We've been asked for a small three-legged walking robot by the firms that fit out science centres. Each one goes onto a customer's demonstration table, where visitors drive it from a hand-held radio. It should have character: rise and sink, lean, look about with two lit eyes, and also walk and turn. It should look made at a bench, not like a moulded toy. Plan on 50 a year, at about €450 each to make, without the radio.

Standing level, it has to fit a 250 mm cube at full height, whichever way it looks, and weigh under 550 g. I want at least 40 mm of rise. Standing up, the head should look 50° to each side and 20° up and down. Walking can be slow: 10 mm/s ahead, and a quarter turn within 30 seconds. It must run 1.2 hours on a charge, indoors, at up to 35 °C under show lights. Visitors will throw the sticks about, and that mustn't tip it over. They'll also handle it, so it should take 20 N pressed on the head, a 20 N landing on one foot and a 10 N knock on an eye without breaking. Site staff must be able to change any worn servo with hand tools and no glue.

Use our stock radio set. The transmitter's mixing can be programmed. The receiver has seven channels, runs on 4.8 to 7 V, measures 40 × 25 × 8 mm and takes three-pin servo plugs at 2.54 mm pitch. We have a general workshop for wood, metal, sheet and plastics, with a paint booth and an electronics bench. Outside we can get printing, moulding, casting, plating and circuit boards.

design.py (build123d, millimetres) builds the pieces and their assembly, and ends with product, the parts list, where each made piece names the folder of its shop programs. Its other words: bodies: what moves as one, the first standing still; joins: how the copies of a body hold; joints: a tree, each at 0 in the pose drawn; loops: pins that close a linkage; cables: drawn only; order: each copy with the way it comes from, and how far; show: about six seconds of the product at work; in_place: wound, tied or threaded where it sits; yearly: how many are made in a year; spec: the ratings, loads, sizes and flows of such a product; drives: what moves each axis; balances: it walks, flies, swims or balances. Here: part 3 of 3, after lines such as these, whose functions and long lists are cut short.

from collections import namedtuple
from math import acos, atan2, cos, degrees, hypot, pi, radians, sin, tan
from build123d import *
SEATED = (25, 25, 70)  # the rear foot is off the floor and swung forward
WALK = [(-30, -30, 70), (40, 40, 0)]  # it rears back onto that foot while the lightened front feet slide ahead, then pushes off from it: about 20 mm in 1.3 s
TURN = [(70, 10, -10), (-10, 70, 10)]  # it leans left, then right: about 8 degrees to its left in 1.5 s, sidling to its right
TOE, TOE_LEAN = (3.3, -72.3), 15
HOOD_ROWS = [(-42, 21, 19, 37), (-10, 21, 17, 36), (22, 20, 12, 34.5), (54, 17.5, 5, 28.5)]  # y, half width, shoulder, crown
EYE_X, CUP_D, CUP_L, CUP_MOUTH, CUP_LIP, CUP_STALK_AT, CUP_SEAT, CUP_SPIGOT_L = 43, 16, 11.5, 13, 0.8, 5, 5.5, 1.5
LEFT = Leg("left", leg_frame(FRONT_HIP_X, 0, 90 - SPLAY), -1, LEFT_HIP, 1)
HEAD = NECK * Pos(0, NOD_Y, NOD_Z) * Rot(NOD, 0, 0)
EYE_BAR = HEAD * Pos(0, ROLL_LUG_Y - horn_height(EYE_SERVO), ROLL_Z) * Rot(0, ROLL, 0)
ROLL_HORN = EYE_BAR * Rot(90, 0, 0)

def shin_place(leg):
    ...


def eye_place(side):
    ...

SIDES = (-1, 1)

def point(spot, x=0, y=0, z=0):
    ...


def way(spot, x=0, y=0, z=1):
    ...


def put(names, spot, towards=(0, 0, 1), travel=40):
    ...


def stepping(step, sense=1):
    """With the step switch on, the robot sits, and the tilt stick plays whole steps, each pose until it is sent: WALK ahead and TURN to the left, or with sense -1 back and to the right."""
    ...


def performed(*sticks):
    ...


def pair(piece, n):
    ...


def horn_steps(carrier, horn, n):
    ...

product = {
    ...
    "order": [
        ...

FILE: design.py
        # Each lamp's wires, with their contacts crimped on, go out of the cup's side, straight through the stalk and out of the hub's slot; the contacts click into the plug last.
        *[{"group": f"eye {n}", "steps": [{"put": [f"Eye cup-{n}"]}, put([f"LED-{n}"], ROLL_HORN), put([f"Eye stalk-{n}"], EYE_BAR, (-side, 0, 0))]} for n, side in enumerate(SIDES, 1)],
        {"group": "eyes", "steps": [*horn_steps("Eye hub-1", "Arm horn-2", 3), *[put([f"@eye {n}"], EYE_BAR, (side, 0, 0)) for n, side in enumerate(SIDES, 1)]]},
        put(["@eyes"], ROLL_HORN), put(["Arm horn screw-3"], ROLL_HORN),
        {"put": pair("Cable tie", 1), "in_place": "tied"},
        put(["Hood-1"], HEAD), put(["Front hood screw-1", "Rear hood screw-1"], HEAD),
    ],
    "show": [
        {"light": True, "seconds": 0.2},
        *performed((*SEATED, 0, 0, 0), *stepping(WALK) * 2, *stepping(TURN), (-20, -20, -20, 45, -20, 15), (-45, -45, -45, -30, 10, -8)),
    ],
    "spec": {
        "grams": 463,
        "volts": 6, "watts": 6, "run_hours": 1.2,
        # A hip at stall, a hard landing on one foot, a hand on the hood, a knock on an eye. The links bear these; the servos have no brakes,
        # and give way from 9 N at a foot (the robot sinks onto its skid), 11 N on the hood and 2.6 N at an eye.
        "loads": [
            {"joint": "left hip", "newton_metres": 0.36},
            {"on": "Shin-1", "newtons": 20, "way": [0, 0, 1], "at": point(shin_place(LEFT), *TOE)},
            {"on": "Hood-1", "newtons": 20, "way": [0, 0, -1], "at": point(HEAD, 0, 10, HOOD_ROWS[1][3])},
            {"on": "Eye cup-2", "newtons": 10, "way": way(EYE_BAR, 0, 1, 0), "at": point(eye_place(1), 0, 0, CUP_STALK_AT)},
        ],
    },
}
